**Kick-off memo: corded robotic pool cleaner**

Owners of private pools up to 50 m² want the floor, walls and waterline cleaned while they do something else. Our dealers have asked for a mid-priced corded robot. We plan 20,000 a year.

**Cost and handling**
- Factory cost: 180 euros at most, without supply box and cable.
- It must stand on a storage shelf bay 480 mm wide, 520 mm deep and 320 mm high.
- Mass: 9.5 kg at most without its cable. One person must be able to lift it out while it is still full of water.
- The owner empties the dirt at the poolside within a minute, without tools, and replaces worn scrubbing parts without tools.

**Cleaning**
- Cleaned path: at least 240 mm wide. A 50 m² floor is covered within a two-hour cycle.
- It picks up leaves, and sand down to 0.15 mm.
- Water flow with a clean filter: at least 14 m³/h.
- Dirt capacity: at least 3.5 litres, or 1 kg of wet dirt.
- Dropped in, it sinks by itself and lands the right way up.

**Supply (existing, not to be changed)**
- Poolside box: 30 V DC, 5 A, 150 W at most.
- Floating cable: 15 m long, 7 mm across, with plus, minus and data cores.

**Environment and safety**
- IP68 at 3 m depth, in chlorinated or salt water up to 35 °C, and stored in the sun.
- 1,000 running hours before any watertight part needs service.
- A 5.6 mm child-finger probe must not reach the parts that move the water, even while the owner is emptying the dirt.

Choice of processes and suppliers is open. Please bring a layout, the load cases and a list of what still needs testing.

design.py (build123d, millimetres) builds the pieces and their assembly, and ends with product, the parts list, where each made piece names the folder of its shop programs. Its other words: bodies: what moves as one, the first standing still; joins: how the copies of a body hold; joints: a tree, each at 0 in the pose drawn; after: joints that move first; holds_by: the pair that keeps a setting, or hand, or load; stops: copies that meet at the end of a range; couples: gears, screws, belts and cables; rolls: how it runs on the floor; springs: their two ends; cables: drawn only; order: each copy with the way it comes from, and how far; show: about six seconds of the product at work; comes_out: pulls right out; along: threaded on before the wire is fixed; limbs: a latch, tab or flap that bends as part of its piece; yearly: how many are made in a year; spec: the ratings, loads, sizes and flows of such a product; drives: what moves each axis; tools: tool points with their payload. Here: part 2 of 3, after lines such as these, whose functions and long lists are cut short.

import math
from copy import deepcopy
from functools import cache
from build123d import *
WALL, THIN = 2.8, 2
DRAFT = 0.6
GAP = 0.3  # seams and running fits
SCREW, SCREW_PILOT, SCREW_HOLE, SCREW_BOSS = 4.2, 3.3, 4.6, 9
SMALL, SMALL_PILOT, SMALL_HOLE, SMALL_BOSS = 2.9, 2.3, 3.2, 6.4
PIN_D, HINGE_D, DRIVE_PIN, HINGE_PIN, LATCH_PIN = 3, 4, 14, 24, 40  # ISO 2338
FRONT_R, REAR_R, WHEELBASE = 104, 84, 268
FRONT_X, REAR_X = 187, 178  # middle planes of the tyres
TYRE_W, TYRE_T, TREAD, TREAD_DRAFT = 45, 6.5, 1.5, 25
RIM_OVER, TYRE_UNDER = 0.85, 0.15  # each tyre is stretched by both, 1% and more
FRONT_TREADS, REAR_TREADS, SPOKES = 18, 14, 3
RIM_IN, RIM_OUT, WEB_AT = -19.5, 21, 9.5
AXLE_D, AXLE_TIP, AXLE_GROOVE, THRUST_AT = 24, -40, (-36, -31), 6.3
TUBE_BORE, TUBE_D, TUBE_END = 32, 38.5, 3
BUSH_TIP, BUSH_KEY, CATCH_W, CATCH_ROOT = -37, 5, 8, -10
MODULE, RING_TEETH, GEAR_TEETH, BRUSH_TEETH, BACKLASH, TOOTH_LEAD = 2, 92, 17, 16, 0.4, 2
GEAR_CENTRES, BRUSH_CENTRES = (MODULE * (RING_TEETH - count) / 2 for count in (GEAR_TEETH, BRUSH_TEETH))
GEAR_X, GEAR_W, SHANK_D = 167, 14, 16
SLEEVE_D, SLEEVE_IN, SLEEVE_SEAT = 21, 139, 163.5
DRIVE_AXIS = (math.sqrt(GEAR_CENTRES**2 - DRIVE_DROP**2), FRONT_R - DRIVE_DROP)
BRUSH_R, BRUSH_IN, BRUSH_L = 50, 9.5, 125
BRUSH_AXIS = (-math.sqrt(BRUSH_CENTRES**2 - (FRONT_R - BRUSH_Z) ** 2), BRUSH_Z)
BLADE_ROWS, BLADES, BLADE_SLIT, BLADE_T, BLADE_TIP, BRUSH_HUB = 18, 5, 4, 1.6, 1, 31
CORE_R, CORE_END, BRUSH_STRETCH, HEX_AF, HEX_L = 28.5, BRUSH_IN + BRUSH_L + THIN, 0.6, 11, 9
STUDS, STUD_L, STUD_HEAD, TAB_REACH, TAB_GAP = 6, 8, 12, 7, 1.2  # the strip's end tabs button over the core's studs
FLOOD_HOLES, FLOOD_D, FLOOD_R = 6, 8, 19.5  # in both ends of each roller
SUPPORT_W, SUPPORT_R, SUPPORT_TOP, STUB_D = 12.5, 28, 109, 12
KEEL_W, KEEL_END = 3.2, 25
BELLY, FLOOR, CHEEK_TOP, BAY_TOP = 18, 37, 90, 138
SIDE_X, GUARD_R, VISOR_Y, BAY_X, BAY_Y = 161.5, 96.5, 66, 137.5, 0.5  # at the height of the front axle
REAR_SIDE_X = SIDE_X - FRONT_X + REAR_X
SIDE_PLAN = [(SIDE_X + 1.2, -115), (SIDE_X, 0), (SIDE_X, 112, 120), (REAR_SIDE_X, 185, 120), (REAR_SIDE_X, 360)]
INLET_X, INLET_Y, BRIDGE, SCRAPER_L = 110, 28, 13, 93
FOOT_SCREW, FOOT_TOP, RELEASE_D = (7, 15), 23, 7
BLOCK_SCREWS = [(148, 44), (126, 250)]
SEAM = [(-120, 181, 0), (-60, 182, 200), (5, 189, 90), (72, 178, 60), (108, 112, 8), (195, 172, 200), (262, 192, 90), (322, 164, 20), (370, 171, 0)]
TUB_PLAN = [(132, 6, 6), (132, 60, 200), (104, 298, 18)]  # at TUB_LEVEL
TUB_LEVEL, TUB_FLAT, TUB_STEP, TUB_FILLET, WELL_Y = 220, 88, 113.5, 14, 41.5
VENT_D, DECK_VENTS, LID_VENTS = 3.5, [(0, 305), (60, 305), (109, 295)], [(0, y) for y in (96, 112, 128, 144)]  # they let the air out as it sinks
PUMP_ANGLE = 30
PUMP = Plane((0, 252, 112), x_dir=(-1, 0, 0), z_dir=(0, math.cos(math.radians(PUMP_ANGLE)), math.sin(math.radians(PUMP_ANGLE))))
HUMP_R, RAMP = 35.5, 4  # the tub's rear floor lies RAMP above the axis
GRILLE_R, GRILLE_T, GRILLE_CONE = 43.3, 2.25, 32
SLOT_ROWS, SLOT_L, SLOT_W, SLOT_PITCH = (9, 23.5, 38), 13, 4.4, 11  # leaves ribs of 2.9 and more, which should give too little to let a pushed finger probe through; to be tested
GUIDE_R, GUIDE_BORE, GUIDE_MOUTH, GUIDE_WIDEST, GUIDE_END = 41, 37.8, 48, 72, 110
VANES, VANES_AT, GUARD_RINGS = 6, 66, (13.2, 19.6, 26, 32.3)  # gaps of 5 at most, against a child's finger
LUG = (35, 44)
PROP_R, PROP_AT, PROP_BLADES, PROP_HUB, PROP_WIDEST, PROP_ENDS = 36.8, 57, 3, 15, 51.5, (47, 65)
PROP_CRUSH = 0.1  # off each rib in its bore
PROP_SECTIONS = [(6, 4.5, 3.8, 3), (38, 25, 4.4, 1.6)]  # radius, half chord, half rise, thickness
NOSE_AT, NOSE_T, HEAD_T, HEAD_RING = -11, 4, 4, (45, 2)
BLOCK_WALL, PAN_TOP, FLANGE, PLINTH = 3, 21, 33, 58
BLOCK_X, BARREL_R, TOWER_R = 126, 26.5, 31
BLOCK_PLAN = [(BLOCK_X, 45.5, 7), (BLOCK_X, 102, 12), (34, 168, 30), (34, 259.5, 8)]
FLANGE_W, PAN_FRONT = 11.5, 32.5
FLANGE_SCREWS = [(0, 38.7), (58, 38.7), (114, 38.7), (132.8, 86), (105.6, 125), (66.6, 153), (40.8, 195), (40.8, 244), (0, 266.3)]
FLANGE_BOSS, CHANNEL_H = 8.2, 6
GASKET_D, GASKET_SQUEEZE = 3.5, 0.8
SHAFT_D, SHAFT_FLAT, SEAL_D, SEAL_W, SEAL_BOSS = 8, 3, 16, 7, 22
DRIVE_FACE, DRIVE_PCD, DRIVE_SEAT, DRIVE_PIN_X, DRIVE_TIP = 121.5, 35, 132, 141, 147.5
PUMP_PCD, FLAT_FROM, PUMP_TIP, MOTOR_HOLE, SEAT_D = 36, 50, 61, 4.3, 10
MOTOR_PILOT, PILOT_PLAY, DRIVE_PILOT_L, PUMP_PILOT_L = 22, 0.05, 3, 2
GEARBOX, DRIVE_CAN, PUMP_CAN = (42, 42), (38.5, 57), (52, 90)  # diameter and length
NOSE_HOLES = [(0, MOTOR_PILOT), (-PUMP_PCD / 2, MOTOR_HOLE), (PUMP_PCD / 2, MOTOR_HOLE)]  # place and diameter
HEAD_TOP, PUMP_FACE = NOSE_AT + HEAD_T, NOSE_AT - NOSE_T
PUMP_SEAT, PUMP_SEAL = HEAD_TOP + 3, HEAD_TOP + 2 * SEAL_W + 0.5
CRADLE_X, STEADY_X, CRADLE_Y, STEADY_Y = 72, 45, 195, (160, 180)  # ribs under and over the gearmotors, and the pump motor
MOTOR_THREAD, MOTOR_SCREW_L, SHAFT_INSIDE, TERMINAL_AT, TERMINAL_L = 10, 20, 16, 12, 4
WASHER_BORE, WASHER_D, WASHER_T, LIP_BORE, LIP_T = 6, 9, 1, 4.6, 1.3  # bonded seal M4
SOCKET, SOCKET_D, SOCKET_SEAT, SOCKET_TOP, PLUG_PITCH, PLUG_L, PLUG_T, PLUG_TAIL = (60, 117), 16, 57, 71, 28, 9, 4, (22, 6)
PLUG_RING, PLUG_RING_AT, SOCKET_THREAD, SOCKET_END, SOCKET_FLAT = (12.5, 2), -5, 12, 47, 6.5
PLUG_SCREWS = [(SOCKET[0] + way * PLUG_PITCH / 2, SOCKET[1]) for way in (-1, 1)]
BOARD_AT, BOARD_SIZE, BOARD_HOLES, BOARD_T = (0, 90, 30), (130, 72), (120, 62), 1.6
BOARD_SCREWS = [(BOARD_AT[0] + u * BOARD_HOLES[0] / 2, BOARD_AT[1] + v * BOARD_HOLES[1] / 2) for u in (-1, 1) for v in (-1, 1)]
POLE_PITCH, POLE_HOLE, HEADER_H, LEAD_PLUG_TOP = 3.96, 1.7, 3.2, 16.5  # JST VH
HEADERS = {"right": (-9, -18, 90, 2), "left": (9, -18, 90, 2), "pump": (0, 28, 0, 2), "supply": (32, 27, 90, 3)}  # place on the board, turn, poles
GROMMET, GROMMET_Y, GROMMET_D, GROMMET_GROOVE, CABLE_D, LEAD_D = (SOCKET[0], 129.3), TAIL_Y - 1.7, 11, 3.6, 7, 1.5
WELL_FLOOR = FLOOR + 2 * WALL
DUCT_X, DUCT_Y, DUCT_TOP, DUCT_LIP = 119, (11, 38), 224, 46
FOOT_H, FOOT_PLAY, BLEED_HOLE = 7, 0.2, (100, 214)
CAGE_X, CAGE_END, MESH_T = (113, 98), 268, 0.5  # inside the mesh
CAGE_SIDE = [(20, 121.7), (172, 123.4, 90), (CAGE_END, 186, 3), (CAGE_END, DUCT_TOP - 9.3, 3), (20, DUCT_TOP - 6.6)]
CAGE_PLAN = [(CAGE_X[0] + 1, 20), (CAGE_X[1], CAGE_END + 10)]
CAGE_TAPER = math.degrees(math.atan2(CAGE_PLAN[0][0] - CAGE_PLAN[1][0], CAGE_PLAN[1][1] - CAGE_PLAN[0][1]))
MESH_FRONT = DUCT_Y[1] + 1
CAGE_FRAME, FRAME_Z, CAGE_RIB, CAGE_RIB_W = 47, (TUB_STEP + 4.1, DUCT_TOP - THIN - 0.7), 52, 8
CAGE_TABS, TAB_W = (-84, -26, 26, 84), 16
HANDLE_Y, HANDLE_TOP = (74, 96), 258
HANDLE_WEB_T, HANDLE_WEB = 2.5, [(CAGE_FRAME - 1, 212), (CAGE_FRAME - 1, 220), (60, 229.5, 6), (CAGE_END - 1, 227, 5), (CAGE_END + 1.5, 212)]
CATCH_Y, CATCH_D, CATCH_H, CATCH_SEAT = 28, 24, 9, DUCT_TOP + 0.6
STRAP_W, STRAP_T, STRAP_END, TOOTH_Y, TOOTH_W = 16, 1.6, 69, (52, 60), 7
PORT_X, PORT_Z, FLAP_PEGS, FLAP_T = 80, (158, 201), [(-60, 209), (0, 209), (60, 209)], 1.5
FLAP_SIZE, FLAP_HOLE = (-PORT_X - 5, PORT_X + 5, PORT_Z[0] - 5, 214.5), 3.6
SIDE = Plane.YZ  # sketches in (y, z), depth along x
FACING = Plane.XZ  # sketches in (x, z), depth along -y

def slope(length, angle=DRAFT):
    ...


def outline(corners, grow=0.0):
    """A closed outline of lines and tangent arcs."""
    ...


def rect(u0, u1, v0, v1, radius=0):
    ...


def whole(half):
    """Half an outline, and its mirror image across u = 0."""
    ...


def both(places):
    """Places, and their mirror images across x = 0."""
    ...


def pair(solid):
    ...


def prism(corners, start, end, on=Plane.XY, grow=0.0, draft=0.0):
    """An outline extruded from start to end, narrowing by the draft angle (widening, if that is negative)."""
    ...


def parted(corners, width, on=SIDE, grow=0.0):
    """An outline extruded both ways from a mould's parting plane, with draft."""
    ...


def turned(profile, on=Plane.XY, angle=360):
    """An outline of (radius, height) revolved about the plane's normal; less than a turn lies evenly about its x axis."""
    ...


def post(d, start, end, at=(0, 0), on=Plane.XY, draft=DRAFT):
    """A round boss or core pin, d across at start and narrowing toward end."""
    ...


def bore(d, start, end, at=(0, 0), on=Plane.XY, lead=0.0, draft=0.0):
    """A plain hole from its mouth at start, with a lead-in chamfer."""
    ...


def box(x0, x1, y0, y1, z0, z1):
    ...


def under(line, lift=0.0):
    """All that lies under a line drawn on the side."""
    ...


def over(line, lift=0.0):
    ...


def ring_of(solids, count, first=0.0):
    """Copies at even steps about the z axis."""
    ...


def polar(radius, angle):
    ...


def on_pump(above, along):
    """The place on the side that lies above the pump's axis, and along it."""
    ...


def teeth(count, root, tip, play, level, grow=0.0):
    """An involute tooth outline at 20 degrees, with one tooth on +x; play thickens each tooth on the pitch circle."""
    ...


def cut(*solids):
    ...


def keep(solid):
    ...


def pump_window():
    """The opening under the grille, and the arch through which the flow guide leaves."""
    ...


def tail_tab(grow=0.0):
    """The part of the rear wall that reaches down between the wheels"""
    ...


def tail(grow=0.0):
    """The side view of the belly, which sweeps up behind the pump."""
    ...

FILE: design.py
# ======================================================================== Wheels: z points outward from the middle of the tyre
def spokes(radius, grow=0.0):
    """Three broad spokes, embossed in the wheel's face and highest at the hub."""
    face, edge, half = WEB_AT + 3, radius - TYRE_T - 8, radius * 0.19
    star = []
    for k in range(SPOKES):
        turn = 360 * k / SPOKES
        star += [tuple(Vector(radius + 10, way * half).rotate(Axis.Z, turn))[:2] for way in (-1, 1)] + [(*polar(half / math.sin(math.pi / SPOKES), turn + 180 / SPOKES), 14)]
    crown = [(0, face - 6), (edge + grow, face - 6), (edge + grow, face + 2.8 + grow), (15, RIM_OUT + grow, 20), (0, RIM_OUT + grow)]
    return prism(star, face - 5, RIM_OUT + 2, grow=3.5 + 1.2 * grow, draft=35) & turned(crown)


def rim_profile(radius, grow=0.0):
    """The rim's outside, with the groove for the tyre's lip."""
    seat = radius - TYRE_T + grow
    return [(seat, 12), (seat - 3.5, 13.5), (seat - 3.5, 17.5), (seat - 2, 18), (seat - 2, RIM_OUT - 0.6)]


def spoked_wheel(radius, geared):
    seat, rim, face, axle = radius - TYRE_T, radius - TYRE_T + RIM_OVER, WEB_AT + 3, AXLE_D / 2
    with BuildPart() as part:
        with BuildSketch(Plane.XZ):
            add(Face(outline([(0, RIM_IN), (rim, RIM_IN), *rim_profile(radius, RIM_OVER), (rim - 2.6, RIM_OUT), (rim - 5, RIM_OUT), (rim - 5.8, RIM_OUT - 0.6), (rim - 7.6, face), (0, face)])))
        revolve(axis=Axis.Z)
        add(spokes(radius))
        if geared:
            pitch, depth = MODULE * RING_TEETH / 2, WEB_AT - RIM_IN
            cut(Solid.make_loft([teeth(RING_TEETH, pitch - 0.85 * MODULE, pitch + 1.25 * MODULE, BACKLASH / 2, z, g) for z, g in ((RIM_IN, slope(depth) / 2), (WEB_AT, -slope(depth) / 2))], ruled=True))
            cut(turned([(0, RIM_IN), (pitch + MODULE / 2, RIM_IN), (pitch - MODULE, RIM_IN + TOOTH_LEAD), (0, RIM_IN + TOOTH_LEAD)]))
        else:
            ribs = ring_of([prism(rect(seat - 13, seat, -1.1, 1.1), WEB_AT, RIM_IN + 4, draft=DRAFT)], 2 * SPOKES, 30)
            cut(post(2 * rim - 5.2, RIM_IN, WEB_AT).cut(*ribs))
        cut(spokes(radius, -3))
        # Hollow axle with its groove, and the thrust ring
        r = lambda z: axle - slope(THRUST_AT - z)
        low, high = AXLE_GROOVE
        stem = turned([(0, AXLE_TIP), (r(AXLE_TIP) - 1, AXLE_TIP), (r(AXLE_TIP), AXLE_TIP + 1), (r(low), low - 0.2), (axle - 1.7, low), (axle - 1.7, high), (r(high), high + 0.2), (axle + slope(RIM_OUT - THRUST_AT), RIM_OUT), (0, RIM_OUT)])
        thrust = turned([(axle + 4, THRUST_AT), (axle + 6.2, THRUST_AT), (axle + 6.5, RIM_OUT), (axle + 3.7, RIM_OUT)])
        add((stem + thrust) & (spokes(radius, -1.5) + bore(60, AXLE_TIP, WEB_AT + 1)))
        if geared:
            # A fence that keeps the drive pinion on its pin
            tip = GEAR_X + GEAR_W + 2 * GAP - FRONT_X
            fence = turned([(GEAR_CENTRES - 0.9, tip), (GEAR_CENTRES + 0.9, tip), (GEAR_CENTRES + 1.2, RIM_OUT), (GEAR_CENTRES - 1.2, RIM_OUT)])
            add(fence & (spokes(radius, -1.5) + bore(2 * GEAR_CENTRES + 6, AXLE_TIP, WEB_AT + 1)))
        cut(post(AXLE_D - 7.2, AXLE_TIP, RIM_OUT - 4.5))
        # A flute down each spoke, and the dimple at the hub
        start, end = Vector(radius * 0.42, 0, RIM_OUT + 3.2), Vector(seat - 13, 0, face + 9)
        flute = turned([(0, -8), (7, -8, 6.9), (7, (end - start).length + 5, 6.9), (0, (end - start).length + 5)], Plane(start, z_dir=end - start))
        cut(*ring_of([flute], SPOKES), turned([(4, RIM_OUT + 0.5), (6, RIM_OUT - 2), (9, RIM_OUT - 2), (14.5, RIM_OUT + 0.5)]))
    return part.part


def make_front_wheel():
    return spoked_wheel(FRONT_R, True)


def make_rear_wheel():
    return spoked_wheel(REAR_R, False)


def tyre(radius, treads, relief):
    """One pitch of tread, patterned round: a disc on the centre band, two cross bars and a nib on each shoulder."""
    seat, half, stretch, step = radius - TYRE_T, TYRE_W / 2, TYRE_UNDER, 360 / treads
    crown = lambda drop: [(radius - 3.3 - drop / 3, half, 2.5), (radius - drop, 11, 30), (radius - drop, -11, 30), (radius - 3.3 - drop / 3, -half, 2.5)]
    inside = [(seat - stretch, -half), *rim_profile(radius, -stretch)[:-1], (seat - 2 - stretch, half)]
    facing = lambda turn: Plane((*polar(radius - 4, turn), 0), x_dir=(0, 0, 1), z_dir=(*polar(1, turn), 0))
    with BuildPart() as pitch:
        with BuildSketch(facing(0)):
            Circle(11.2)
        with BuildSketch(facing(-3 * step / 8), facing(3 * step / 8)):
            SlotOverall(TYRE_W - 5, 6.4)
        extrude(amount=4.6, taper=TREAD_DRAFT)
        with BuildSketch(facing(0)):
            with Locations((6.5 - half, 0), (half - 6.5, 0)):
                SlotOverall(8, 4)
        extrude(amount=3, taper=TREAD_DRAFT)
        add(turned(rect(seat + 1, radius + 2, -4.3, 4.3), angle=step))
        keep(turned([(seat + 1.5, half), (radius - 3.3, half), *crown(0)[1:3], (radius - 3.3, -half), (seat + 1.5, -half)], angle=2 * step))
        add(turned(inside + crown(relief), angle=step))
        cut(turned([(radius - 0.5, -0.4), (radius + 1, -1), (radius + 1, 1), (radius - 0.5, 0.4)], angle=2 * step))
        cut(turned([(0, radius - 0.9), (1.6, radius - 0.9), (3.2, radius + 0.5), (0, radius + 0.5)], SIDE))
    with BuildPart() as ring:
        add([deepcopy(sector) for sector in ring_of(pitch.solids(), treads)])
    return ring.part


def make_front_tyre():
    return tyre(FRONT_R, FRONT_TREADS, TREAD)


def make_rear_tyre():
    return tyre(REAR_R, REAR_TREADS, TREAD / 2)


def bush_bore(z):
    return AXLE_D / 2 + GAP / 2 - slope(THRUST_AT - z)


def catch_relief():
    return prism(rect(-CATCH_W / 2 - 1.5, CATCH_W / 2 + 1.5, 5, TUBE_BORE / 2 - 2.5), BUSH_TIP - 1, CATCH_ROOT, draft=DRAFT)


def half_bush(latching):
    """Lies round a wheel's axle, with its rib in the axle's groove"""
    outer = lambda z: TUBE_BORE / 2 - 0.1 - slope(TUBE_END - z)
    (low, high), top, rib = AXLE_GROOVE, THRUST_AT - GAP, AXLE_D / 2 - 1.45
    with BuildPart() as bush:
        add(turned([(bush_bore(top) + 0.5, top), (TUBE_D / 2, top), (TUBE_D / 2, TUBE_END), (outer(TUBE_END), TUBE_END), (outer(BUSH_TIP), BUSH_TIP + 1), (outer(BUSH_TIP) - 1, BUSH_TIP), (bush_bore(BUSH_TIP) + 0.1, BUSH_TIP),
                    (bush_bore(BUSH_TIP), low + GAP), (rib, low + GAP), (rib, high - GAP), (bush_bore(high), high - GAP), (bush_bore(top), top - 0.5)]))
        add(pair(prism(rect(outer(0) - 1.5, TUBE_BORE / 2 + 1.2, -1, BUSH_KEY / 2 + 0.2), TUBE_END, AXLE_GROOVE[1] + 3, draft=DRAFT)))
        keep(prism(rect(-30, 30, 0, 30), top, BUSH_TIP, draft=DRAFT))
        if latching:
            behind = REAR_SIDE_X - WALL - slope(FRONT_R - REAR_R + TUBE_BORE / 2) - GAP - REAR_X
            add(prism([(outer(behind) - 1, behind), (outer(behind) + 1.25, behind), (outer(behind) + 1.25, behind - 1.5), (outer(behind) - 1, behind - 8)], -CATCH_W / 2 + 1, CATCH_W / 2 - 1, SIDE))
            cut(catch_relief(), *pair(prism(rect(CATCH_W / 2 - 0.2, CATCH_W / 2 + 1.5, 8, 20), BUSH_TIP - 1, CATCH_ROOT, draft=DRAFT)))
    return bush.part


def make_half_bush():
    return half_bush(False)


def make_latching_bush():
    return half_bush(True)


# ======================================================================== Gears and brushes: z points outward
def gear(count, shank_end, hollow_end):
    """Teeth from z = 0, on a hollow shank that runs in a gear bush"""
    pitch, collar = MODULE * count / 2, SLEEVE_SEAT + THIN + GAP - GEAR_X
    with BuildPart() as part:
        add(Solid.make_loft([teeth(count, pitch - 1.25 * MODULE, pitch + MODULE, -BACKLASH / 2, z, -slope(z, 0.9)) for z in (0, GEAR_W)], ruled=True))
        cut(turned([(pitch - MODULE / 2, GEAR_W), (pitch + MODULE, GEAR_W - TOOTH_LEAD), (pitch + MODULE, GEAR_W)]))
        add([post(SLEEVE_D + 2, 0, collar), post(SHANK_D, collar, shank_end - GEAR_X)])
        cut(post(SLEEVE_D + 2, GEAR_W, 2.2), post(SHANK_D - 6, 2.2, hollow_end - GEAR_X))
    return part.part


def make_drive_pinion():
    """Floats on the motor's shaft, and is driven by the cross pin in its slot"""
    end = SLEEVE_IN - THIN - GEAR_X
    with BuildPart() as pinion:
        add(gear(GEAR_TEETH, SLEEVE_IN - THIN, DRIVE_TIP + 3))
        cut(post(SHAFT_D + 1, end, DRIVE_TIP - GEAR_X + 0.5), bore(SHAFT_D + 0.7, end, end + 1, lead=0.7))
        cut(prism(rect(-SHANK_D, SHANK_D, -PIN_D / 2 - 0.4, PIN_D / 2 + 0.4), end, DRIVE_PIN_X + PIN_D / 2 - GEAR_X, draft=DRAFT))
    return pinion.part


def hexagon(flats):
    return [polar(flats / math.sqrt(3), 60 * k) for k in range(6)]


def make_brush_gear():
    end = CORE_END - GEAR_X
    with BuildPart() as part:
        add([gear(BRUSH_TEETH, CORE_END, CORE_END + 2.5), prism(hexagon(HEX_AF), end, end - HEX_L, draft=DRAFT)])
        cut(post(SCREW_HOLE + 0.1, end - HEX_L, end + 3))
    return part.part


def make_gear_bush():
    """Keyed in the side wall"""
    end = SLEEVE_IN - SLEEVE_SEAT
    with BuildPart() as bush:
        add([bore(SLEEVE_D + 6, 0, THIN), post(SLEEVE_D + 0.06, 0, end), prism(rect(-1.55, 1.55, 9, SLEEVE_D / 2 + 1.2), 0, -5, draft=DRAFT)])
        chamfer(bush.edges().sort_by(Axis.Z)[0], 0.6)
        cut(post(SHANK_D + 0.45, THIN, end), bore(SHANK_D, THIN, 1, lead=0.7))
    return bush.part


def stud_places():
    return [(k + 0.5) * BRUSH_L / STUDS for k in range(STUDS)]


def blade_row(staggered):
    """A row of slit blades along +x, thinner at their tips."""
    slits = [k + 0.5 for k in range(BLADES)] if staggered else range(1, BLADES)
    with BuildPart() as row:
        with BuildSketch():
            Polygon((BRUSH_HUB - 1, -BLADE_T / 2), (BRUSH_R, -BLADE_TIP / 2), (BRUSH_R, BLADE_TIP / 2), (BRUSH_HUB - 1, BLADE_T / 2), align=None)
        extrude(amount=BRUSH_L)
        with Locations(*[(BRUSH_R, 0, k * BRUSH_L / BLADES) for k in slits]):
            Box(2 * (BRUSH_R - BRUSH_HUB - 2), 2 * BLADE_T, BLADE_SLIT, mode=Mode.SUBTRACT)
    return row.part.solid()


def strip_joint():
    """The gap between the two ends of a brush, which interleave as tabs, and a buttonhole in each tab"""
    half, reach = BRUSH_L / STUDS / 2, TAB_REACH + TAB_GAP
    gaps = []
    for k, z in enumerate(stud_places()):
        gaps += [rect(*sorted(((-1) ** k * TAB_REACH, (-1) ** k * reach)), z - half, z + half), rect(-THIN / 2, THIN / 2, z - STUD_L / 2 - 0.2, z + STUD_L / 2 + 0.2)]
        gaps += [rect(-reach, reach, z - half - TAB_GAP / 2, z - half + TAB_GAP / 2)] if k else []
    return [prism(gap, CORE_R - 2, BRUSH_HUB + 0.5, SIDE) for gap in gaps]


def make_brush():
    """A strip with rows of blades; it is wrapped round the core and buttoned there, and is changed in place. Moulded curled, not flat"""
    rows = [blade_row(False), blade_row(True)]
    with BuildPart() as brush:
        add(bore(2 * BRUSH_HUB, 0, BRUSH_L))
        cut(bore(2 * CORE_R - BRUSH_STRETCH, 0, BRUSH_L))
        cut(*strip_joint())
        # The joint takes the place of one row, which leaves room for a finger at the tabs
        add([rows[k % 2].rotate(Axis.Z, 360 * k / BLADE_ROWS) for k in range(1, BLADE_ROWS)])
    return brush.part


def flood_holes(start, end):
    """They let a roller fill as it sinks, and drain as it is lifted out."""
    return ring_of([bore(FLOOD_D, start, end, (FLOOD_R, 0))], FLOOD_HOLES)


def make_brush_core():
    """A tube with a row of studs for the brush; at its outer end is an open hub with a hexagon socket"""
    end, neck = CORE_END - BRUSH_IN, BRUSH_HUB + GAP
    stud = whole([(STUD_L / 2, CORE_R - 0.5), (STUD_L / 2, neck), (STUD_HEAD / 2, neck), (STUD_HEAD / 2, neck + 1), (STUD_L / 2 - 1, neck + 2.5)])
    with BuildPart() as core:
        add([bore(2 * CORE_R, 0, BRUSH_L), turned([(0, BRUSH_L - 0.5), (CORE_R, BRUSH_L - 0.5), (BRUSH_HUB, BRUSH_L + 0.1), (BRUSH_HUB, end), (0, end)])])
        add([prism([(r, z + along) for along, r in stud], -THIN / 2, THIN / 2, FACING) for z in stud_places()])
        hub = post(HEX_AF + 6.5, end, end - HEX_L - 2.5) + post(SCREW_BOSS, end - HEX_L, end - HEX_L - 16)
        cut(post(2 * (CORE_R - THIN), 0, end - 2.8) - hub, *flood_holes(end, end - 3))
        cut(prism(hexagon(HEX_AF + 0.2), end, end - HEX_L, draft=DRAFT), bore(SCREW_PILOT, end - HEX_L, end - HEX_L - 16, lead=0.5))
    return core.part

def make_brush_cap():
    """Carries the core's inner end, and runs on the support's stub"""
    spigot, journal = CORE_R - THIN + 0.04, STUB_D / 2 + 0.2
    with BuildPart() as cap:
        with BuildSketch(Plane.XZ):
            Polygon((journal + 0.5, -2.5), (CORE_R + 1, -2.5), (CORE_R + 1, 0), (spigot, 0), (spigot - slope(8), 8), (spigot - 0.7, 9), (spigot - 1.9, 9), (spigot - 2.1, 0), (journal + 2.4, 0), (journal + 2.2, 9), (journal - slope(11), 9), (journal, -2), align=None)
        revolve(axis=Axis.Z)
        cut(*flood_holes(-2.5, 0))
    return cap.part


def make_brush_support():
    (y, z), r, half = BRUSH_AXIS, SUPPORT_R, SUPPORT_W / 2
    shoulder = z + r * math.tan(math.pi / 8)
    plate = [(BAY_Y - GAP, SUPPORT_TOP), (y - r + SUPPORT_TOP - shoulder, SUPPORT_TOP, 25), (y - r, shoulder, r - 0.1), (y - r, z - r, r - 0.1), (BAY_Y - GAP, z - r)]
    with BuildPart() as support:
        add(Solid.make_loft([SIDE.offset(x) * outline(plate, g) for x, g in ((-half, -1.6), (2 - half, -0.4), (0, 0), (half - 2, -0.4), (half, -1.6))], ruled=True))
        cut(*pair(prism(plate, half, 1.5, SIDE, -3.6, 2)))
        add(pair(turned([(0, 0), (STUB_D / 2 + 1.6, 0), (STUB_D / 2 + 1.5, half + 0.4), (STUB_D / 2, half + 0.4), (STUB_D / 2 - slope(11), half + 11), (STUB_D / 2 - 0.8, half + 12), (0, half + 12)], SIDE.shift_origin((0, y, z)))))
        cut(*pair(post(STUB_D - 4.6, half + 12, 1.5, BRUSH_AXIS, SIDE)))
        # Foot under the inlet's bridge, with a keel that bears on the shell's floor
        add([parted(rect(-2, 8, z - r, FOOT_TOP), SUPPORT_W - 3), parted(rect(FOOT_SCREW[1] - 8, FOOT_SCREW[1] + 7, z - r, FOOT_TOP), 2 * BRIDGE - 1)])
        add(parted([(-2, FOOT_TOP - 1), (KEEL_END - 3, FOOT_TOP - 1), (KEEL_END, FLOOR), (-2, FLOOR)], KEEL_W))
        cut(*[bore(SCREW_HOLE, BELLY, FOOT_TOP, at) for at in both([FOOT_SCREW])])
    return support.part


# ======================================================================== Motor block
def block_body(wall=0.0):
    """A low plinth over the board, a barrel across it for the gearmotors and a sloping tower for the pump motor."""
    y, z = DRIVE_AXIS
    with BuildPart() as body:
        add([box(-200, 200, 0, 300, 0, PLINTH - wall), prism([(y - BARREL_R - 1, 0), (y + BARREL_R + 1, 0), (y + BARREL_R, z + BARREL_R, BARREL_R - 0.1), (y - BARREL_R, z + BARREL_R, BARREL_R - 0.1)], -200, 200, SIDE, -wall)])
        add(prism(whole([(TOWER_R + 2, -110), (TOWER_R, TOWER_R, TOWER_R - 0.5)]), -190, NOSE_AT - wall * NOSE_T / BLOCK_WALL, PUMP, -wall))
        start = FLANGE if not wall else PAN_TOP
        keep(prism(whole(BLOCK_PLAN), start, 180, grow=slope(FLANGE - start) - wall, draft=DRAFT))
    return body.part


def drive_holes():
    """One bore takes both the gearmotor's pilot and its seal; beside it are the two screw holes."""
    y, z = DRIVE_AXIS
    screws = [bore(MOTOR_HOLE, DRIVE_SEAT, DRIVE_FACE, (y + way * DRIVE_PCD / 2, z), SIDE) for way in (-1, 1)]
    return [bore(MOTOR_PILOT, DRIVE_SEAT, DRIVE_FACE, DRIVE_AXIS, SIDE, 0.5), *screws]


def saddle(plan, foot, top):
    """A rib from foot to top, hollowed to the motor that lies against it."""
    cans = [bore(DRIVE_CAN[0] + PILOT_PLAY, -DRIVE_FACE, DRIVE_FACE, DRIVE_AXIS, SIDE), bore(PUMP_CAN[0] + PILOT_PLAY, PUMP_FACE, PUMP_FACE - PUMP_CAN[1] - 10, on=PUMP)]
    return prism(plan, top, foot, draft=-DRAFT).cut(*cans)


def flange_web(at):
    """Ties a screw's boss to the wall, over the gasket's channel."""
    foot = outline(whole(BLOCK_PLAN), -1).closest_points(Vertex(*at, 0))[0]
    return prism(rect(0, (foot - Vector(at)).length, -1.2, 1.2), FLANGE, PAN_TOP + CHANNEL_H + 0.5, Plane(Vector(at), x_dir=foot - Vector(at), z_dir=(0, 0, 1)), draft=DRAFT)


def housing_moulding():
    (y, z), plan, foot = DRIVE_AXIS, whole(BLOCK_PLAN), PAN_TOP + GASKET_D - GASKET_SQUEEZE
    screws = (y - DRIVE_PCD / 2, y + DRIVE_PCD / 2)
    with BuildPart() as housing:
        flange = Solid.make_loft([Pos(0, 0, FLANGE + h) * outline(plan, g) for h, g in ((0, FLANGE_W), (BLOCK_WALL - 0.2, FLANGE_W), (BLOCK_WALL + 0.1, -1))], ruled=True)
        add([block_body(), flange, prism(plan, FLANGE, foot, grow=0.15, draft=DRAFT)])
        # Socket collar, seal bosses and screw seats
        ends = [post(MOTOR_PILOT + 2 * BLOCK_WALL, BLOCK_X - 2, DRIVE_SEAT, DRIVE_AXIS, SIDE), *[post(SEAT_D, BLOCK_X - 2.5, DRIVE_SEAT, (at, z), SIDE) for at in screws]]
        add([post(SEAL_BOSS, PLINTH - 1, SOCKET_TOP, SOCKET), *[post(SCREW_BOSS, PLINTH - 1, SOCKET_TOP, at) for at in PLUG_SCREWS], *[s for end in ends for s in pair(end)]])
        # The hollow, less the rails that the gearmotors seat on and the ribs that steady all three motors from above
        rails = [s for at in screws for s in pair(prism([(at - 3.2, z - 11), (at + 3.2, z - 11), (at + 3.7, z + 30), (at - 3.7, z + 30)], DRIVE_FACE, BLOCK_X, SIDE))]
        ribs = pair(saddle(rect(STEADY_X - 1, STEADY_X + 1, y - 10, y + 10), z + BARREL_R, z + 12))
        ribs.append(saddle(rect(-1, 1, *STEADY_Y), 120, 85))
        cut(block_body(BLOCK_WALL).cut(*rails, *ribs))
        add([*[post(FLANGE_BOSS, FLANGE, PAN_TOP, at) for at in both(FLANGE_SCREWS)], *[flange_web(at) for at in both(FLANGE_SCREWS)]])
        pilots = [bore(SCREW_PILOT + 0.2, mouth, end, at, lead=0.5, draft=DRAFT) for places, mouth, end in ((both(FLANGE_SCREWS), PAN_TOP, FLANGE), (PLUG_SCREWS, SOCKET_TOP, PLINTH + 1)) for at in places]
        # A flat at the foot of the socket's bore clocks its pins
        key = box(SOCKET[0] - SOCKET_D, SOCKET[0] + SOCKET_D, SOCKET[1] + SOCKET_FLAT, SOCKET[1] + SOCKET_D, SOCKET_SEAT, SOCKET_SEAT + 3)
        cut(*pilots, *[s for hole in drive_holes() for s in pair(hole)], bore(SOCKET_D, SOCKET_TOP, SOCKET_SEAT, SOCKET, lead=0.8) - key, bore(SOCKET_THREAD + 0.5, SOCKET_SEAT, PLINTH - BLOCK_WALL, SOCKET))
    return housing.part


def make_block_housing():
    with BuildPart() as housing:
        add(housing_moulding())
        cut(*[bore(d, NOSE_AT + 1, PUMP_FACE - 1, (x, 0), PUMP) for x, d in NOSE_HOLES])
    return housing.part


def cheeks(at, d, root):
    """Two lugs with lead-ins, which locate a boss (d across at the height root) fore and aft."""
    (x, y), r, top = at, d / 2 - slope(root - PAN_TOP - 3) + 0.05, PAN_TOP + 4
    lug = [(r - 0.03, PAN_TOP - 1), (r + 2.2, PAN_TOP - 1), (r + 2, top), (r + 0.9, top), (r + 0.02, top - 1)]
    return [prism([(y + way * u, z) for u, z in lug], x - 4, x + 4, SIDE) & prism(rect(x - 3, x + 3, 0, 300), PAN_TOP - 1, top, draft=DRAFT) for way in (-1, 1)]


def make_block_base():
    """Closes the block and the belly of the robot."""
    plan, (y, z) = whole(BLOCK_PLAN), DRIVE_AXIS
    with BuildPart() as pan:
        add(tail())
        cut(tail(-BLOCK_WALL), box(-200, 200, -30, PAN_FRONT, 0, 250), over(SEAM, -GAP), tail_tab(GAP), pump_window())
        keep(prism(whole(SIDE_PLAN), BELLY, 220, grow=-WALL - GAP - slope(FRONT_R - FLOOR), draft=DRAFT))
        # Channel for the gasket
        for outer, inner in ((2.4, 0.8), (-BLOCK_WALL - 0.8, -BLOCK_WALL - 2.8)):
            add(prism(plan, PAN_TOP, PAN_TOP + CHANNEL_H, grow=outer, draft=DRAFT) - prism(plan, PAN_TOP, PAN_TOP + CHANNEL_H, grow=inner, draft=-DRAFT))
        # Cradles under the motors, and lugs that line up the shafts with the shell's bushes
        add([*pair(saddle(rect(CRADLE_X - 1.1, CRADLE_X + 1.1, y - 14, y + 14), PAN_TOP, z - 11)), saddle(rect(-18, 18, CRADLE_Y - 1.2, CRADLE_Y + 1.2), PAN_TOP, PLINTH)])
        add([s for lug in cheeks(FLANGE_SCREWS[3], FLANGE_BOSS, FLANGE) + cheeks(BLOCK_SCREWS[0], SCREW_BOSS, FLOOR) for s in pair(lug)])
        for at in BOARD_SCREWS:
            add(post(SMALL_BOSS + 0.4, PAN_TOP, BOARD_AT[2], at))
            cut(bore(SMALL_PILOT, BOARD_AT[2], PAN_TOP, at, lead=0.4))
        # Ribs that stiffen the sweep
        for rib in (-110, -50, 50, 110):
            add(prism([(268, BELLY), (330, BELLY), (330, 110), (316, 110), (296, 45)], -200, 200, SIDE) & prism(rect(rib - 1.5, rib + 1.5, 260, 340), BELLY, 112, draft=DRAFT) & tail(-1))
        cut(*[bore(SCREW_HOLE, BELLY, PAN_TOP, at) for at in both(FLANGE_SCREWS + BLOCK_SCREWS)], *[bore(RELEASE_D, BELLY, PAN_TOP + 1, at) for at in both([(REAR_SIDE_X - 10, WHEELBASE - 2)])])
    return pan.part


def make_block_gasket():
    """A soft round cord, moulded to the channel's outline; the water's pressure seats it."""
    path = outline(whole(BLOCK_PLAN), -BLOCK_WALL / 2)
    with BuildPart() as gasket:
        with BuildSketch(Plane(path @ 0, x_dir=(0, 0, 1), z_dir=path % 0)):
            Circle(GASKET_D / 2)
        sweep(path=path)
    return gasket.part


def poles(x, y, turn, count):
    """Where the pins of a header stand on the board."""
    return [(x + u, y + v) for u, v in (polar(POLE_PITCH * (k - (count - 1) / 2), turn) for k in range(count))]


def make_control_board():
    with BuildPart() as board:
        with BuildSketch():
            RectangleRounded(*BOARD_SIZE, 3)
            with GridLocations(*BOARD_HOLES, 2, 2):
                Circle(SMALL_HOLE / 2, mode=Mode.SUBTRACT)
            with Locations(*[at for header in HEADERS.values() for at in poles(*header)]):
                Circle(POLE_HOLE / 2, mode=Mode.SUBTRACT)
        extrude(amount=BOARD_T)
    return board.part


# ======================================================================== Pump: z runs along its axis, y points up and forward
def make_pump_head():
    """Carries two shaft seals with grease between them; its spigot shares the nose's bore with the motor's pilot, where six crush ribs centre it"""
    (ring, cord), spigot, tip = HEAD_RING, (MOTOR_PILOT - GAP) / 2, PUMP_FACE + PUMP_PILOT_L + 0.2
    screws = both([(PUMP_PCD / 2, 0)])
    with BuildPart() as head:
        add([post(2 * (HUMP_R - WALL - 0.7), NOSE_AT, HEAD_TOP), post(SEAL_BOSS, HEAD_TOP, PUMP_SEAL), *[post(SEAT_D, HEAD_TOP, PUMP_SEAT, at) for at in screws]])
        add(turned([(spigot - THIN, NOSE_AT), (spigot - THIN + 0.2, tip), (spigot - 0.4, tip), (spigot, tip + 0.4), (spigot, NOSE_AT)]))
        add(ring_of([turned([(spigot - 0.5, NOSE_AT), (spigot - 0.5, tip + 0.1), (MOTOR_PILOT / 2 + 0.02, tip + 0.9), (MOTOR_PILOT / 2 + 0.02, NOSE_AT)], angle=4)], 6))
        skirt = turned([(TOWER_R - 2, NOSE_AT), (GUIDE_R, NOSE_AT), (GUIDE_R - 0.1, HEAD_TOP - 1), (GUIDE_BORE + 0.6, HEAD_TOP - 1), (GUIDE_BORE + 0.4, HEAD_TOP + 2), (GUIDE_BORE - 1.6, HEAD_TOP + 2), (GUIDE_BORE - 1.8, HEAD_TOP - 1), (TOWER_R - 2, HEAD_TOP - 1)])
        add(skirt & prism(rect(-50, 50, -50, RAMP - WALL - 0.6), NOSE_AT, HEAD_TOP + 2, draft=1))
        cut(turned([(ring / 2 - 0.3, NOSE_AT), (ring / 2 + cord + 0.4, NOSE_AT), (ring / 2 + cord + 0.4, NOSE_AT + 0.77 * cord), (ring / 2 - 0.3, NOSE_AT + 0.77 * cord)]))
        cut(bore(SEAL_D + 0.1, PUMP_SEAL, HEAD_TOP, lead=0.5, draft=DRAFT), bore(SHAFT_D + 3, HEAD_TOP, NOSE_AT), *[bore(MOTOR_HOLE, PUMP_SEAT, NOSE_AT, at) for at in screws])
    return head.part


def propeller_blade(section):
    """A twisted blade along +x; section(half chord, half rise, thickness) gives its corners."""
    return Solid.make_loft([SIDE.offset(r) * outline([(u, PROP_AT + v) for u, v in section(*sizes)]) for r, *sizes in PROP_SECTIONS], ruled=True)


def make_propeller():
    """Pushed on by hand over four crush ribs, and keyed by the shaft's flat; its thrust seats it, and the stator's hub traps it"""
    (start, end), hub = PROP_ENDS, PROP_HUB / 2
    with BuildPart() as propeller:
        add(ring_of([propeller_blade(lambda c, h, t: [(-c, -h - t / 2), (c, h - t / 2), (c, h + t / 2), (-c, -h + t / 2)])], PROP_BLADES))
        keep(bore(2 * PROP_R, start, end))
        add(turned([(0, start), (hub - 1, start), (hub, PROP_WIDEST), (hub - slope(end - PROP_WIDEST), end, 3), (0, end)]))
        flat = prism(rect(SHAFT_FLAT + 0.15, 9, -9, 9), FLAT_FROM, end, draft=-DRAFT)
        rib = turned([(SHAFT_D / 2 + 0.5, start), (SHAFT_D / 2 - PROP_CRUSH, start + 1.5), (SHAFT_D / 2 - PROP_CRUSH, end), (SHAFT_D / 2 + 0.5, end)], angle=8)
        cut(post(SHAFT_D + 0.3, start, PUMP_TIP + 0.5).cut(flat, *[rib.rotate(Axis.Z, turn) for turn in (-60, 60, -140, 140)]))
    return propeller.part


def guide_notches():
    return pair(prism(rect(GUIDE_R - 6, GUIDE_R + 2, -LUG[1] - GAP, -LUG[0] + GAP), -4.5, 6, Plane((0, 0, 0), x_dir=(1, 0, 0), z_dir=(0, 1, 0)), draft=-DRAFT))


def make_flow_guide():
    """A shroud round the propeller with stator vanes and a finger guard; its lower half runs forward to the pump head"""
    start, mid, end = HEAD_TOP - 1, GUIDE_WIDEST, GUIDE_END
    with BuildPart() as guide:
        with BuildSketch(Plane.XZ):
            Polygon((GUIDE_BORE + slope(mid - start), start), (GUIDE_R - slope(mid - start), start), (GUIDE_R, mid), (GUIDE_R - slope(end - mid), end), (GUIDE_BORE + slope(end - mid), end), (GUIDE_BORE, mid), align=None)
        revolve(axis=Axis.Z)
        cut(prism([(RAMP - WALL - 1, start - 1), (RAMP - WALL - GAP, GUIDE_MOUTH), (60, GUIDE_MOUTH), (60, start - 1)], -60, 60, SIDE), *guide_notches())
        vane = prism(whole([(0.9, VANES_AT), (1.1, mid), (0.6, end - 2)]), 6, GUIDE_BORE + 1.5, SIDE)
        add(ring_of([vane], VANES, 90))
        add(turned([(0, VANES_AT), (PROP_HUB / 2 - 0.2, VANES_AT), (PROP_HUB / 2, mid), (PROP_HUB / 2 - 0.6, end - 2), (PROP_HUB / 2 - 2.2, end - 2), (PROP_HUB / 2 - 2.8, VANES_AT + 2.5), (0, VANES_AT + 2.5)]))
        add([turned([(r - 0.6, mid - 2), (r + 0.6, mid - 2), (r + 0.7, mid), (r + 0.55, mid + 10), (r - 0.55, mid + 10), (r - 0.7, mid)]) for r in GUARD_RINGS])
        up = Plane((0, 0, mid), x_dir=(1, 0, 0), z_dir=(0, 1, 0))
        add(bore(SMALL_BOSS, GUARD_RINGS[-2], GUIDE_BORE + 1, on=up))
        cut(bore(SMALL_PILOT, GUIDE_R, GUIDE_R - 9, on=up, lead=0.4))
    return guide.part


def grille_cone(grow=0.0):
    front = HUMP_R + 0.3 + GRILLE_T
    return turned([(0, GAP + min(grow, 0)), (front + grow, GAP + min(grow, 0)), (GRILLE_R + grow, GRILLE_CONE, 40), (GRILLE_R + grow, 100), (0, 100)])


def grille_slots(grow=0.0):
    """Three staggered rows of slots, as (those drawn upward, those drawn to +x); grow widens the latter."""
    top, side = [], []
    for row, along in enumerate(SLOT_ROWS):
        radius = min(HUMP_R + GRILLE_T + along * (GRILLE_R - HUMP_R - GRILLE_T) / GRILLE_CONE, GRILLE_R) - GRILLE_T / 2
        for k in range(7 + (row + 1) % 2 - (row == 2)):
            angle = SLOT_PITCH * (k + row % 2 / 2)
            y, x = polar(radius, angle)
            steep = angle > 45
            half = SLOT_W / 2 * (x if steep else y) / radius
            slot = rect((y if steep else x) - half, (y if steep else x) + half, along - SLOT_L / 2, along + SLOT_L / 2, half - 0.05)
            if steep:
                side.append(prism(slot, x - 5, 60, SIDE, grow))
            else:
                top += pair(prism(slot, 5 - y, -60, FACING))[: 1 + (angle > 0)]
    return top, side


def above_floor(grow=0.0):
    """The room over the tub's rear floor and before its rear wall."""
    wall, (y, z) = TUB_PLAN[-1][1] - 1.2, on_pump(RAMP, -10)
    side = [(y, z), (wall, z + slope(wall - y, PUMP_ANGLE), TUB_FILLET + 1), (wall, 260), (y - 30, 260), (y - 30, z + 40)]
    return prism(side, -60, 60, SIDE, grow).moved(PUMP.location.inverse())


def make_grille(grow=0.0):
    with BuildPart() as grille:
        add(grille_cone() - grille_cone(-GRILLE_T))
        keep(above_floor())
        top, side = grille_slots(grow)
        cut(*top, *[s for slot in side for s in pair(slot)])
        # Side lugs that clip under the tub's floor and lock the flow guide
        edge, below = GUIDE_R + 0.4, RAMP - WALL - 0.2
        lug = [(edge - 1.8, RAMP + 9), (edge - 1.5, -4), (edge - 0.4, -4), (edge + 0.7, below - 0.8), (edge + 0.7, below), (edge - 0.1, below), (edge - 0.1, RAMP + 9)]
        add(pair(prism(lug, *LUG) & prism(rect(30, 50, *LUG), -RAMP - 9, 5, FACING, draft=1)))
        cut(bore(SMALL_HOLE, GRILLE_R + 1, GUIDE_R - 1, on=Plane((0, 0, GUIDE_WIDEST), x_dir=(1, 0, 0), z_dir=(0, 1, 0))))
    return grille.part


# ======================================================================== Filter canister
def duct_box(grow=0.0):
    """The flat inlet duct; its rim runs on to take the cage."""
    front, bottom = DUCT_Y[0], WELL_FLOOR - 10
    side = prism([(front, bottom), (60, bottom), (60, DUCT_TOP + slope(60 - DUCT_LIP)), (front, DUCT_TOP - slope(DUCT_LIP - front), 13)], -130, 130, SIDE, grow)
    return side & prism(whole([(DUCT_X - slope(DUCT_LIP - front), front - 0.5, 7), (DUCT_X + slope(60 - DUCT_LIP), 60)]), bottom - 5, 240, grow=grow)


def duct_trim(grow=0.0):
    """All that lies under and behind the duct's edges."""
    back = DUCT_Y[1]
    return prism([(-20, 0), (-20, WELL_FLOOR - 0.3), (back, WELL_FLOOR + 0.3), (back, TUB_STEP + 3), (DUCT_LIP, TUB_STEP + 3.5), (DUCT_LIP, 250), (80, 250), (80, 0)], -160, 160, SIDE, grow)


def make_canister_front():
    front, back = DUCT_Y
    with BuildPart() as duct:
        add(duct_box())
        # Ribs on its face, and the pad for the catch
        for x in both([(55,), (100,)]):
            add(prism([(front - 2.5, DUCT_TOP - 13), (front - 0.4, 125), (front + 1, 125), (front + 1, DUCT_TOP - 9), (front - 2.5, DUCT_TOP - 11)], x[0] - 0.8, x[0] + 0.8, SIDE))
        add(prism(whole([(CATCH_D / 2, DUCT_TOP - 8), (CATCH_D / 2, CATCH_SEAT)]), -DUCT_LIP, CATCH_D / 2 + 2 - CATCH_Y, FACING))
        cut(duct_box(-THIN).fuse(box(-100, 100, 50, 70, 100, 200)), duct_trim())
        # Ledges that the duct wall is welded to
        for z in (70, 130, 185):
            add(pair(prism(rect(DUCT_X - 9, DUCT_X - 1, z - 1, z + 1), -front - 1, THIN - back, FACING, draft=DRAFT) & duct_box(-1)))
        cut(bore(SMALL_HOLE, DUCT_TOP - 4, CATCH_SEAT, (0, CATCH_Y)))
    return duct.part


def tab_windows():
    """The openings through which the lips of the duct wall's tabs are moulded; the cage's frame covers them."""
    return [prism(rect(x - TAB_W / 2 - 0.3, x + TAB_W / 2 + 0.3, FRAME_Z[0], FRAME_Z[0] + 1.6), -CAGE_FRAME - 0.05, THIN + 1 - DUCT_Y[1], FACING, draft=-DRAFT) for x in CAGE_TABS]


def make_duct_wall():
    """Closes the duct; water leaves it through the port, and air through two bleed holes into the cage"""
    back, half = DUCT_Y[1], DUCT_X - THIN - slope(DUCT_LIP - DUCT_Y[1] + THIN) - 0.05
    with BuildPart() as wall:
        with BuildSketch(FACING.offset(-back)):
            add(Face(outline(rect(-half, half, WELL_FLOOR, DUCT_TOP - THIN - 0.15))))
            add(Face(outline(rect(-PORT_X, PORT_X, *PORT_Z, 8))), mode=Mode.SUBTRACT)
            with Locations(*both([BLEED_HOLE])):
                Circle(VENT_D / 2, mode=Mode.SUBTRACT)
        extrude(amount=THIN)
        # Barbed pegs for the flap
        peg = [(0, 0), (2, 0), (2, -FLAP_T - 0.1), (2.24, -FLAP_T - 0.2), (2.24, -FLAP_T - 0.6), (1.4, -5), (0, -5)]
        add([turned(peg, FACING.offset(-back).shift_origin((x, back, z))) for x, z in FLAP_PEGS])
        # Tabs whose lips take the foot of the cage
        sill, lip = FRAME_Z[0], CAGE_FRAME + 0.05
        tab = prism([(back, sill - 2.3), (lip + 2.5, sill - 2.1), (lip + 2.5, sill), (lip + 1.3, sill + 1.5), (back, sill + 1.5)], -120, 120, SIDE)
        add([tab & prism(rect(x - TAB_W / 2, x + TAB_W / 2, 100, 130), -back, -lip - 3, FACING, draft=DRAFT) for x in CAGE_TABS])
        cut(*tab_windows())
    return wall.part


def make_flap():
    """Hangs over the port and keeps the dirt in the cage"""
    with BuildPart() as flap:
        with BuildSketch(FACING.offset(-DUCT_Y[1])):
            add(Face(outline(rect(*FLAP_SIZE, 5))))
            with Locations(*FLAP_PEGS):
                Circle(FLAP_HOLE / 2, mode=Mode.SUBTRACT)
        extrude(amount=-FLAP_T)
    return flap.part


def cage_side(grow=0.0):
    return prism(CAGE_SIDE, -150, 150, SIDE, grow)


def cage_body(grow=0.0):
    """The tapering room inside the mesh."""
    return cage_side(grow) & prism(whole(CAGE_PLAN), 100, 230, grow=grow)


def cage_roof():
    """The line of the cage's top, drawn on past both its ends."""
    (y1, z1, _), (y0, z0) = CAGE_SIDE[-2:]
    return [(y, z0 + (z1 - z0) * (y - y0) / (y1 - y0)) for y in (0, 320)]


def cage_edge(y):
    """Half the width of the room inside the mesh."""
    return CAGE_PLAN[0][0] - slope(y - CAGE_PLAN[0][1], CAGE_TAPER)


def make_filter_mesh():
    """One flat band of polyester cloth, laid over top, rear and bottom; its 100 micron pores are not drawn"""
    with BuildPart() as mesh:
        add(cage_body(MESH_T))
        cut(cage_side(), box(-130, 130, 0, MESH_FRONT, 100, 230))
    return mesh.part


def side_panel():
    """The corners of a flank of the cage, measured along it from the mesh's front edge."""
    (y0, z0), (y1, z1, _), *_, (y2, z2, _), (y3, z3) = CAGE_SIDE
    front = [(MESH_FRONT, z3 + (z2 - z3) * (MESH_FRONT - y3) / (y2 - y3)), (MESH_FRONT, z0 + (z1 - z0) * (MESH_FRONT - y0) / (y1 - y0))]
    return [((y - MESH_FRONT) / math.cos(math.radians(CAGE_TAPER)), *rest) for y, *rest in front + CAGE_SIDE[1:-1]]


def make_side_mesh():
    """A flat panel of the same cloth; the cage's corner ribs cover its seams."""
    with BuildPart() as mesh:
        with BuildSketch(SIDE):
            add(Face(outline(side_panel())))
        extrude(amount=MESH_T / 2, both=True)
    return mesh.part


def handle_outline():
    return whole([(CAGE_RIB + 1.5, CAGE_SIDE[-1][1] - 4), (CAGE_RIB - 4.5, HANDLE_TOP, 34)])


def handle_arch(grow=0.0):
    return prism(handle_outline(), -HANDLE_Y[1] - 1, 1 - HANDLE_Y[0], FACING, grow, DRAFT)


def handle_side(back):
    return prism([(HANDLE_Y[0], 200), (back, 200), (back - 1, HANDLE_TOP + 4), (HANDLE_Y[0] + 1, HANDLE_TOP + 4)], -70, 70, SIDE)


def web_line(start, end, aside=0.0):
    """A line in plan along the web of the handle, which runs out toward the rear by the draft."""
    return [(CAGE_RIB + aside + slope(1) * (y - CAGE_END), y) for y in (start, end)]


def handle_web():
    """Stands on the rib under a leg of the handle, and carries the full canister from its frame to its rear wall"""
    front, rear, half = DUCT_Y[1], CAGE_END + 4, HANDLE_WEB_T / 2
    return prism(web_line(front, rear, half) + web_line(rear, front, -half), HANDLE_WEB[0][1], HANDLE_TOP, draft=DRAFT) & prism(HANDLE_WEB, 0, CAGE_X[1], SIDE)


def make_filter_cage():
    """Ribs moulded over the mesh, with a frame in front and a handle on top."""
    front, half = DUCT_Y[1], CAGE_RIB_W / 2
    with BuildPart() as cage:
        add(cage_body(MESH_T + THIN))
        # Windows in top and bottom between the ribs, and two in each side
        for y0, y1, room in ((CAGE_FRAME, CAGE_END + 4, over(cage_roof(), MESH_T)), (CAGE_FRAME, 140, under(cage_roof(), -10)), (146, CAGE_END - 4, under(cage_roof(), -10))):
            thin = slope(y1 - y0) * (y1 > CAGE_END)
            inner = [(half, y0), (CAGE_RIB - half, y0), (CAGE_RIB - half + thin, y1), (half - thin, y1)]
            outer = [(CAGE_RIB + half, y0), (cage_edge(y0) - 3, y0), (cage_edge(y1) - 3, y1), (CAGE_RIB + half - thin, y1)]
            cut(*[s for window in (inner, outer) for s in pair(prism(window, 100, 230) & room)])
        cut(*pair(prism([(CAGE_FRAME, 125), (171, 126.4, 86), (216, 156), (CAGE_FRAME, 156)], 90, 130, SIDE)), *pair(prism([(CAGE_FRAME, 161), (224, 161), (CAGE_END - 5, 186.5), (CAGE_END - 5, DUCT_TOP - 12.3), (CAGE_FRAME, DUCT_TOP - 10)], 90, 130, SIDE)))
        add(prism(rect(THIN + 0.3 - DUCT_X, DUCT_X - THIN - 0.3, *FRAME_Z), -front, -CAGE_FRAME, FACING))
        add((handle_arch() - handle_arch(-3)) & handle_side(HANDLE_Y[1]))
        add(pair(handle_web()))
        # A ramped tooth for the catch's strap
        (ramp, face), foot, top = TOOTH_Y, FRAME_Z[1] - 2, CATCH_SEAT + STRAP_T
        add(prism([(ramp - 3, foot), (face + 0.05, foot), (face - 0.02, top), (face - 2, top)], -TOOTH_W, TOOTH_W, SIDE) & prism(rect(-TOOTH_W / 2, TOOTH_W / 2, 0, 80), foot, top, draft=DRAFT))
        cut(cage_body(MESH_T), box(-130, 130, 0, front, 100, 230))
    return cage.part


def make_canister_catch():
    """A ribbed knob with a springy strap, whose window drops over the tooth on the cage."""
    with BuildPart() as catch:
        add(post(CATCH_D, 0, CATCH_H, (0, CATCH_Y), draft=4))
        fillet(catch.edges().sort_by(Axis.Z)[-1], 2)
        add(prism(rect(-STRAP_W / 2, STRAP_W / 2, CATCH_Y + 3, STRAP_END, 3), 0, STRAP_T))
        add([prism(rect(-half, half, CATCH_Y + y - 0.8, CATCH_Y + y + 0.8, 0.7), CATCH_H, CATCH_H + 0.8) for y, half in ((-4.5, 6), (0, 8), (4.5, 6))])
        cut(post(CATCH_D - 4, 0, CATCH_H - THIN, (0, CATCH_Y), draft=4) - post(SMALL_BOSS, CATCH_H, 0, (0, CATCH_Y)), bore(SMALL_PILOT, 0, CATCH_H - 1.3, (0, CATCH_Y), lead=0.4))
        cut(prism(rect(-TOOTH_W / 2 - 0.4, TOOTH_W / 2 + 0.4, TOOTH_Y[0], TOOTH_Y[1] + 0.05), 0, STRAP_T))
    return catch.part


# ======================================================================== Bought parts
def screw(d, length, head, height, tip, point):
    """A pan head screw with a cross recess; its origin is the face that bears on the work."""
    wide, slim = 0.26 * head, 0.06 * head
    with BuildPart() as part:
        add(turned([(0, -length), (tip / 2, -length), (d / 2, point - length), (d / 2, 0), (head / 2, 0), (head / 2, 0.55 * height), (0.32 * head, height), (0, height)]))
        cut(*[prism(whole([(slim, 0.3 * height), (wide, height)]), -slim, slim, on) for on in (SIDE, FACING)])
    return part.part


def make_screw(length=13):
    return screw(SCREW, length, 8, 3.5, 0.8, 3.4)


def make_small_screw():
    return screw(SMALL, 9.5, 5.5, 2.4, 0.6, 2.3)


def make_motor_screw():
    return screw(4, MOTOR_SCREW_L, 8, 3.1, 3.1, 0.5)


def make_pin(length, d=PIN_D):
    with BuildPart() as pin:
        Cylinder(d / 2, length, align=(Align.CENTER, Align.CENTER, Align.MIN))
        chamfer(pin.edges().filter_by(GeomType.CIRCLE), d / 10)
    return pin.part


def make_o_ring(inside, cord):
    with BuildPart() as ring:
        Torus((inside + cord) / 2, cord / 2)
    return ring.part


def make_screw_washer():
    """The steel ring of a bonded seal; it takes the screw's load, and sets the squeeze of the lip."""
    with BuildPart() as washer:
        add(turned(rect(WASHER_BORE / 2, WASHER_D / 2, 0, WASHER_T)))
    return washer.part


def make_screw_ring():
    over = (LIP_T - WASHER_T) / 2
    with BuildPart() as lip:
        add(turned([(LIP_BORE / 2, -over), (WASHER_BORE / 2, over), (WASHER_BORE / 2, WASHER_T - over), (LIP_BORE / 2, WASHER_T + over)]))
    return lip.part


def make_shaft_seal(d=SEAL_D):
    """DIN 3760 A 8 x 16 x 7 or 8 x 22 x 7, with a second lip."""
    r, lip = SHAFT_D / 2, SHAFT_D / 2 - 0.3
    with BuildPart() as seal:
        add(turned([(r + 0.6, 0), (d / 2 - 0.3, 0), (d / 2 + 0.15, 0.6), (d / 2 + 0.15, SEAL_W), (d / 2 - 1.2, SEAL_W), (d / 2 - 1.2, 2), (r + 1.8, 2), (r + 1.8, 6), (r + 0.5, 6), (lip, 5), (lip, 4.5), (r + 0.6, 2.5), (lip, 1.2), (lip, 0.8)]))
    return seal.part


def motor(cans, pcd, pilot):
    """A motor's case: its face is at z = 0, with a pilot and two M4 holes; two tags stand at its back."""
    r = (MOTOR_PILOT - PILOT_PLAY) / 2
    with BuildPart() as case:
        back = 0
        for d, length in cans:
            add(bore(d, back, back - length))
            back -= length
        chamfer(case.edges().sort_by(Axis.Z)[0], 1.5)
        add(turned([(0, 0), (r, 0), (r, pilot - 0.4), (r - 0.4, pilot), (0, pilot)]))
        add([bore(14, back, back - 2.5), *pair(box(TERMINAL_AT - 1.4, TERMINAL_AT + 1.4, -0.4, 0.4, back, back - TERMINAL_L))])
        cut(bore(SHAFT_D + 0.06, pilot, -SHAFT_INSIDE), *pair(bore(4, 0, -MOTOR_THREAD, (pcd / 2, 0))))
    return case.part


def make_gearmotor():
    return motor([GEARBOX, DRIVE_CAN], DRIVE_PCD, DRIVE_PILOT_L)

def make_gearmotor_shaft():
    with BuildPart() as shaft:
        add(bore(SHAFT_D, -SHAFT_INSIDE, DRIVE_TIP - DRIVE_FACE))
        chamfer(shaft.edges().sort_by(Axis.Z)[-1], 0.6)
        cut(bore(PIN_D - 0.02, -SHAFT_D, SHAFT_D, (0, DRIVE_PIN_X - DRIVE_FACE), SIDE))
    return shaft.part


def make_pump_motor():
    return motor([PUMP_CAN], PUMP_PCD, PUMP_PILOT_L)


def make_pump_shaft():
    with BuildPart() as shaft:
        add(bore(SHAFT_D, -SHAFT_INSIDE, PUMP_TIP - PUMP_FACE))
        chamfer(shaft.edges().sort_by(Axis.Z)[-1], 0.6)
        cut(box(SHAFT_FLAT, 9, -9, 9, FLAT_FROM - PUMP_FACE, 90))
    return shaft.part


def socket_pins(top):
    return [bore(2, 0, top, polar(3.8, turn)) for turn in (0, 110, 250)]


def make_socket():
    """Its face is at z = 0; its three pins stand unevenly, as a key, and a flat clocks it."""
    seat = SOCKET_SEAT - SOCKET_TOP + PLUG_L
    with BuildPart() as socket:
        add([bore(SOCKET_D - 0.1, 0, seat), bore(SOCKET_THREAD, seat, seat + SOCKET_END - SOCKET_SEAT), *socket_pins(6)])
        cut(box(-SOCKET_D, SOCKET_D, SOCKET_FLAT - 0.05, SOCKET_D, seat, seat + 3.5))
    return socket.part


def make_socket_nut():
    """ISO 4035 M12 x 1."""
    with BuildPart() as nut:
        add(prism(hexagon(18), 0, 6))
        keep(turned([(SOCKET_THREAD / 2, 0), (9, 0), (10.9, 1.5), (10.9, 4.5), (9, 6), (SOCKET_THREAD / 2, 6)]))
    return nut.part


def make_plug():
    with BuildPart() as plug:
        with BuildSketch():
            SlotCenterToCenter(PLUG_PITCH, 11)
            with Locations(*both([(PLUG_PITCH / 2, 0)])):
                Circle(SCREW_HOLE / 2, mode=Mode.SUBTRACT)
        extrude(amount=PLUG_T)
        r = SOCKET_D / 2
        add(turned([(0, -PLUG_L), (r - 0.6, -PLUG_L), (r - 0.1, 1 - PLUG_L), (r - 0.1, 0), (r + 1, 0), (r + 1, 11, 2), (0, 11)]))
        cut(turned(rect(PLUG_RING[0] / 2 + 0.1, r, PLUG_RING_AT - 1.3, PLUG_RING_AT + 1.3)))
        add(post(CABLE_D + 3, 0, -PLUG_TAIL[0], (0, PLUG_TAIL[1]), FACING, 2))
        cut(*[pin.moved(Pos(0, 0, -PLUG_L)) for pin in socket_pins(6.5)])
    return plug.part


def make_grommet():
    """Its groove is centred on z = 0; the long side is the bend guard."""
    inner, groove, half = CABLE_D / 2, GROMMET_D / 2, GROMMET_GROOVE / 2
    with BuildPart() as grommet:
        add(turned([(inner, -half - 2), (groove + 2.5, -half - 2), (groove + 2.5, -half), (groove, -half), (groove, half), (groove + 2.5, half), (groove + 2.5, half + 2), (groove, half + 3), (inner + 1, half + 14), (inner, half + 14)]))
    return grommet.part


def make_collar():
    """Crimped on the cable; its flange is wider than the notch in the wall, and takes the pull."""
    r = CABLE_D / 2
    with BuildPart() as collar:
        add(turned([(r, 0), (r + 1, 0), (r + 1, 6), (GROMMET_D / 2 + 3.5, 6), (GROMMET_D / 2 + 3.5, 7), (r, 7)]))
    return collar.part


def make_header(count):
    """JST VH, top entry; z = 0 is the board's top."""
    half = count * POLE_PITCH / 2
    with BuildPart() as header:
        add([box(-half, half, -4.8, 2, 0, HEADER_H), prism([(2, 0), (3.7, 0), (3.7, 7), (4.3, 7), (3.5, 9.4), (2, 9.4)], 1.2 - half, half - 1.2, SIDE)])
        add([prism(rect(x - 0.57, x + 0.57, -0.57, 0.57), -3.7, 10.9) for x, _ in poles(0, 0, 0, count)])
    return header.part


def make_lead_plug(count):
    half = count * POLE_PITCH / 2
    with BuildPart() as plug:
        add(box(-half, half, -4.8, 1.9, HEADER_H, LEAD_PLUG_TOP))
        add(prism([(1.9, 14), (5.4, 14), (5.4, 5), (4.6, 5), (3.8, 6.4), (3.8, 6.9), (4.4, 6.9), (4.4, 12.5), (1.9, 12.5)], -2, 2, SIDE))
        cut(*[prism(rect(x - 0.57, x + 0.57, -0.57, 0.57), HEADER_H, 11.5) for x, _ in poles(0, 0, 0, count)])
    return plug.part


# ======================================================================== Places
SIDES = {"right": -1, "left": 1}
UP, DOWN, REAR, AHEAD = (0, 0, 1), (0, 0, -1), (0, 1, 0), (0, -1, 0)
JET = tuple(PUMP.z_dir)


def aim(origin, way):
    return Location(Plane(origin, z_dir=way))
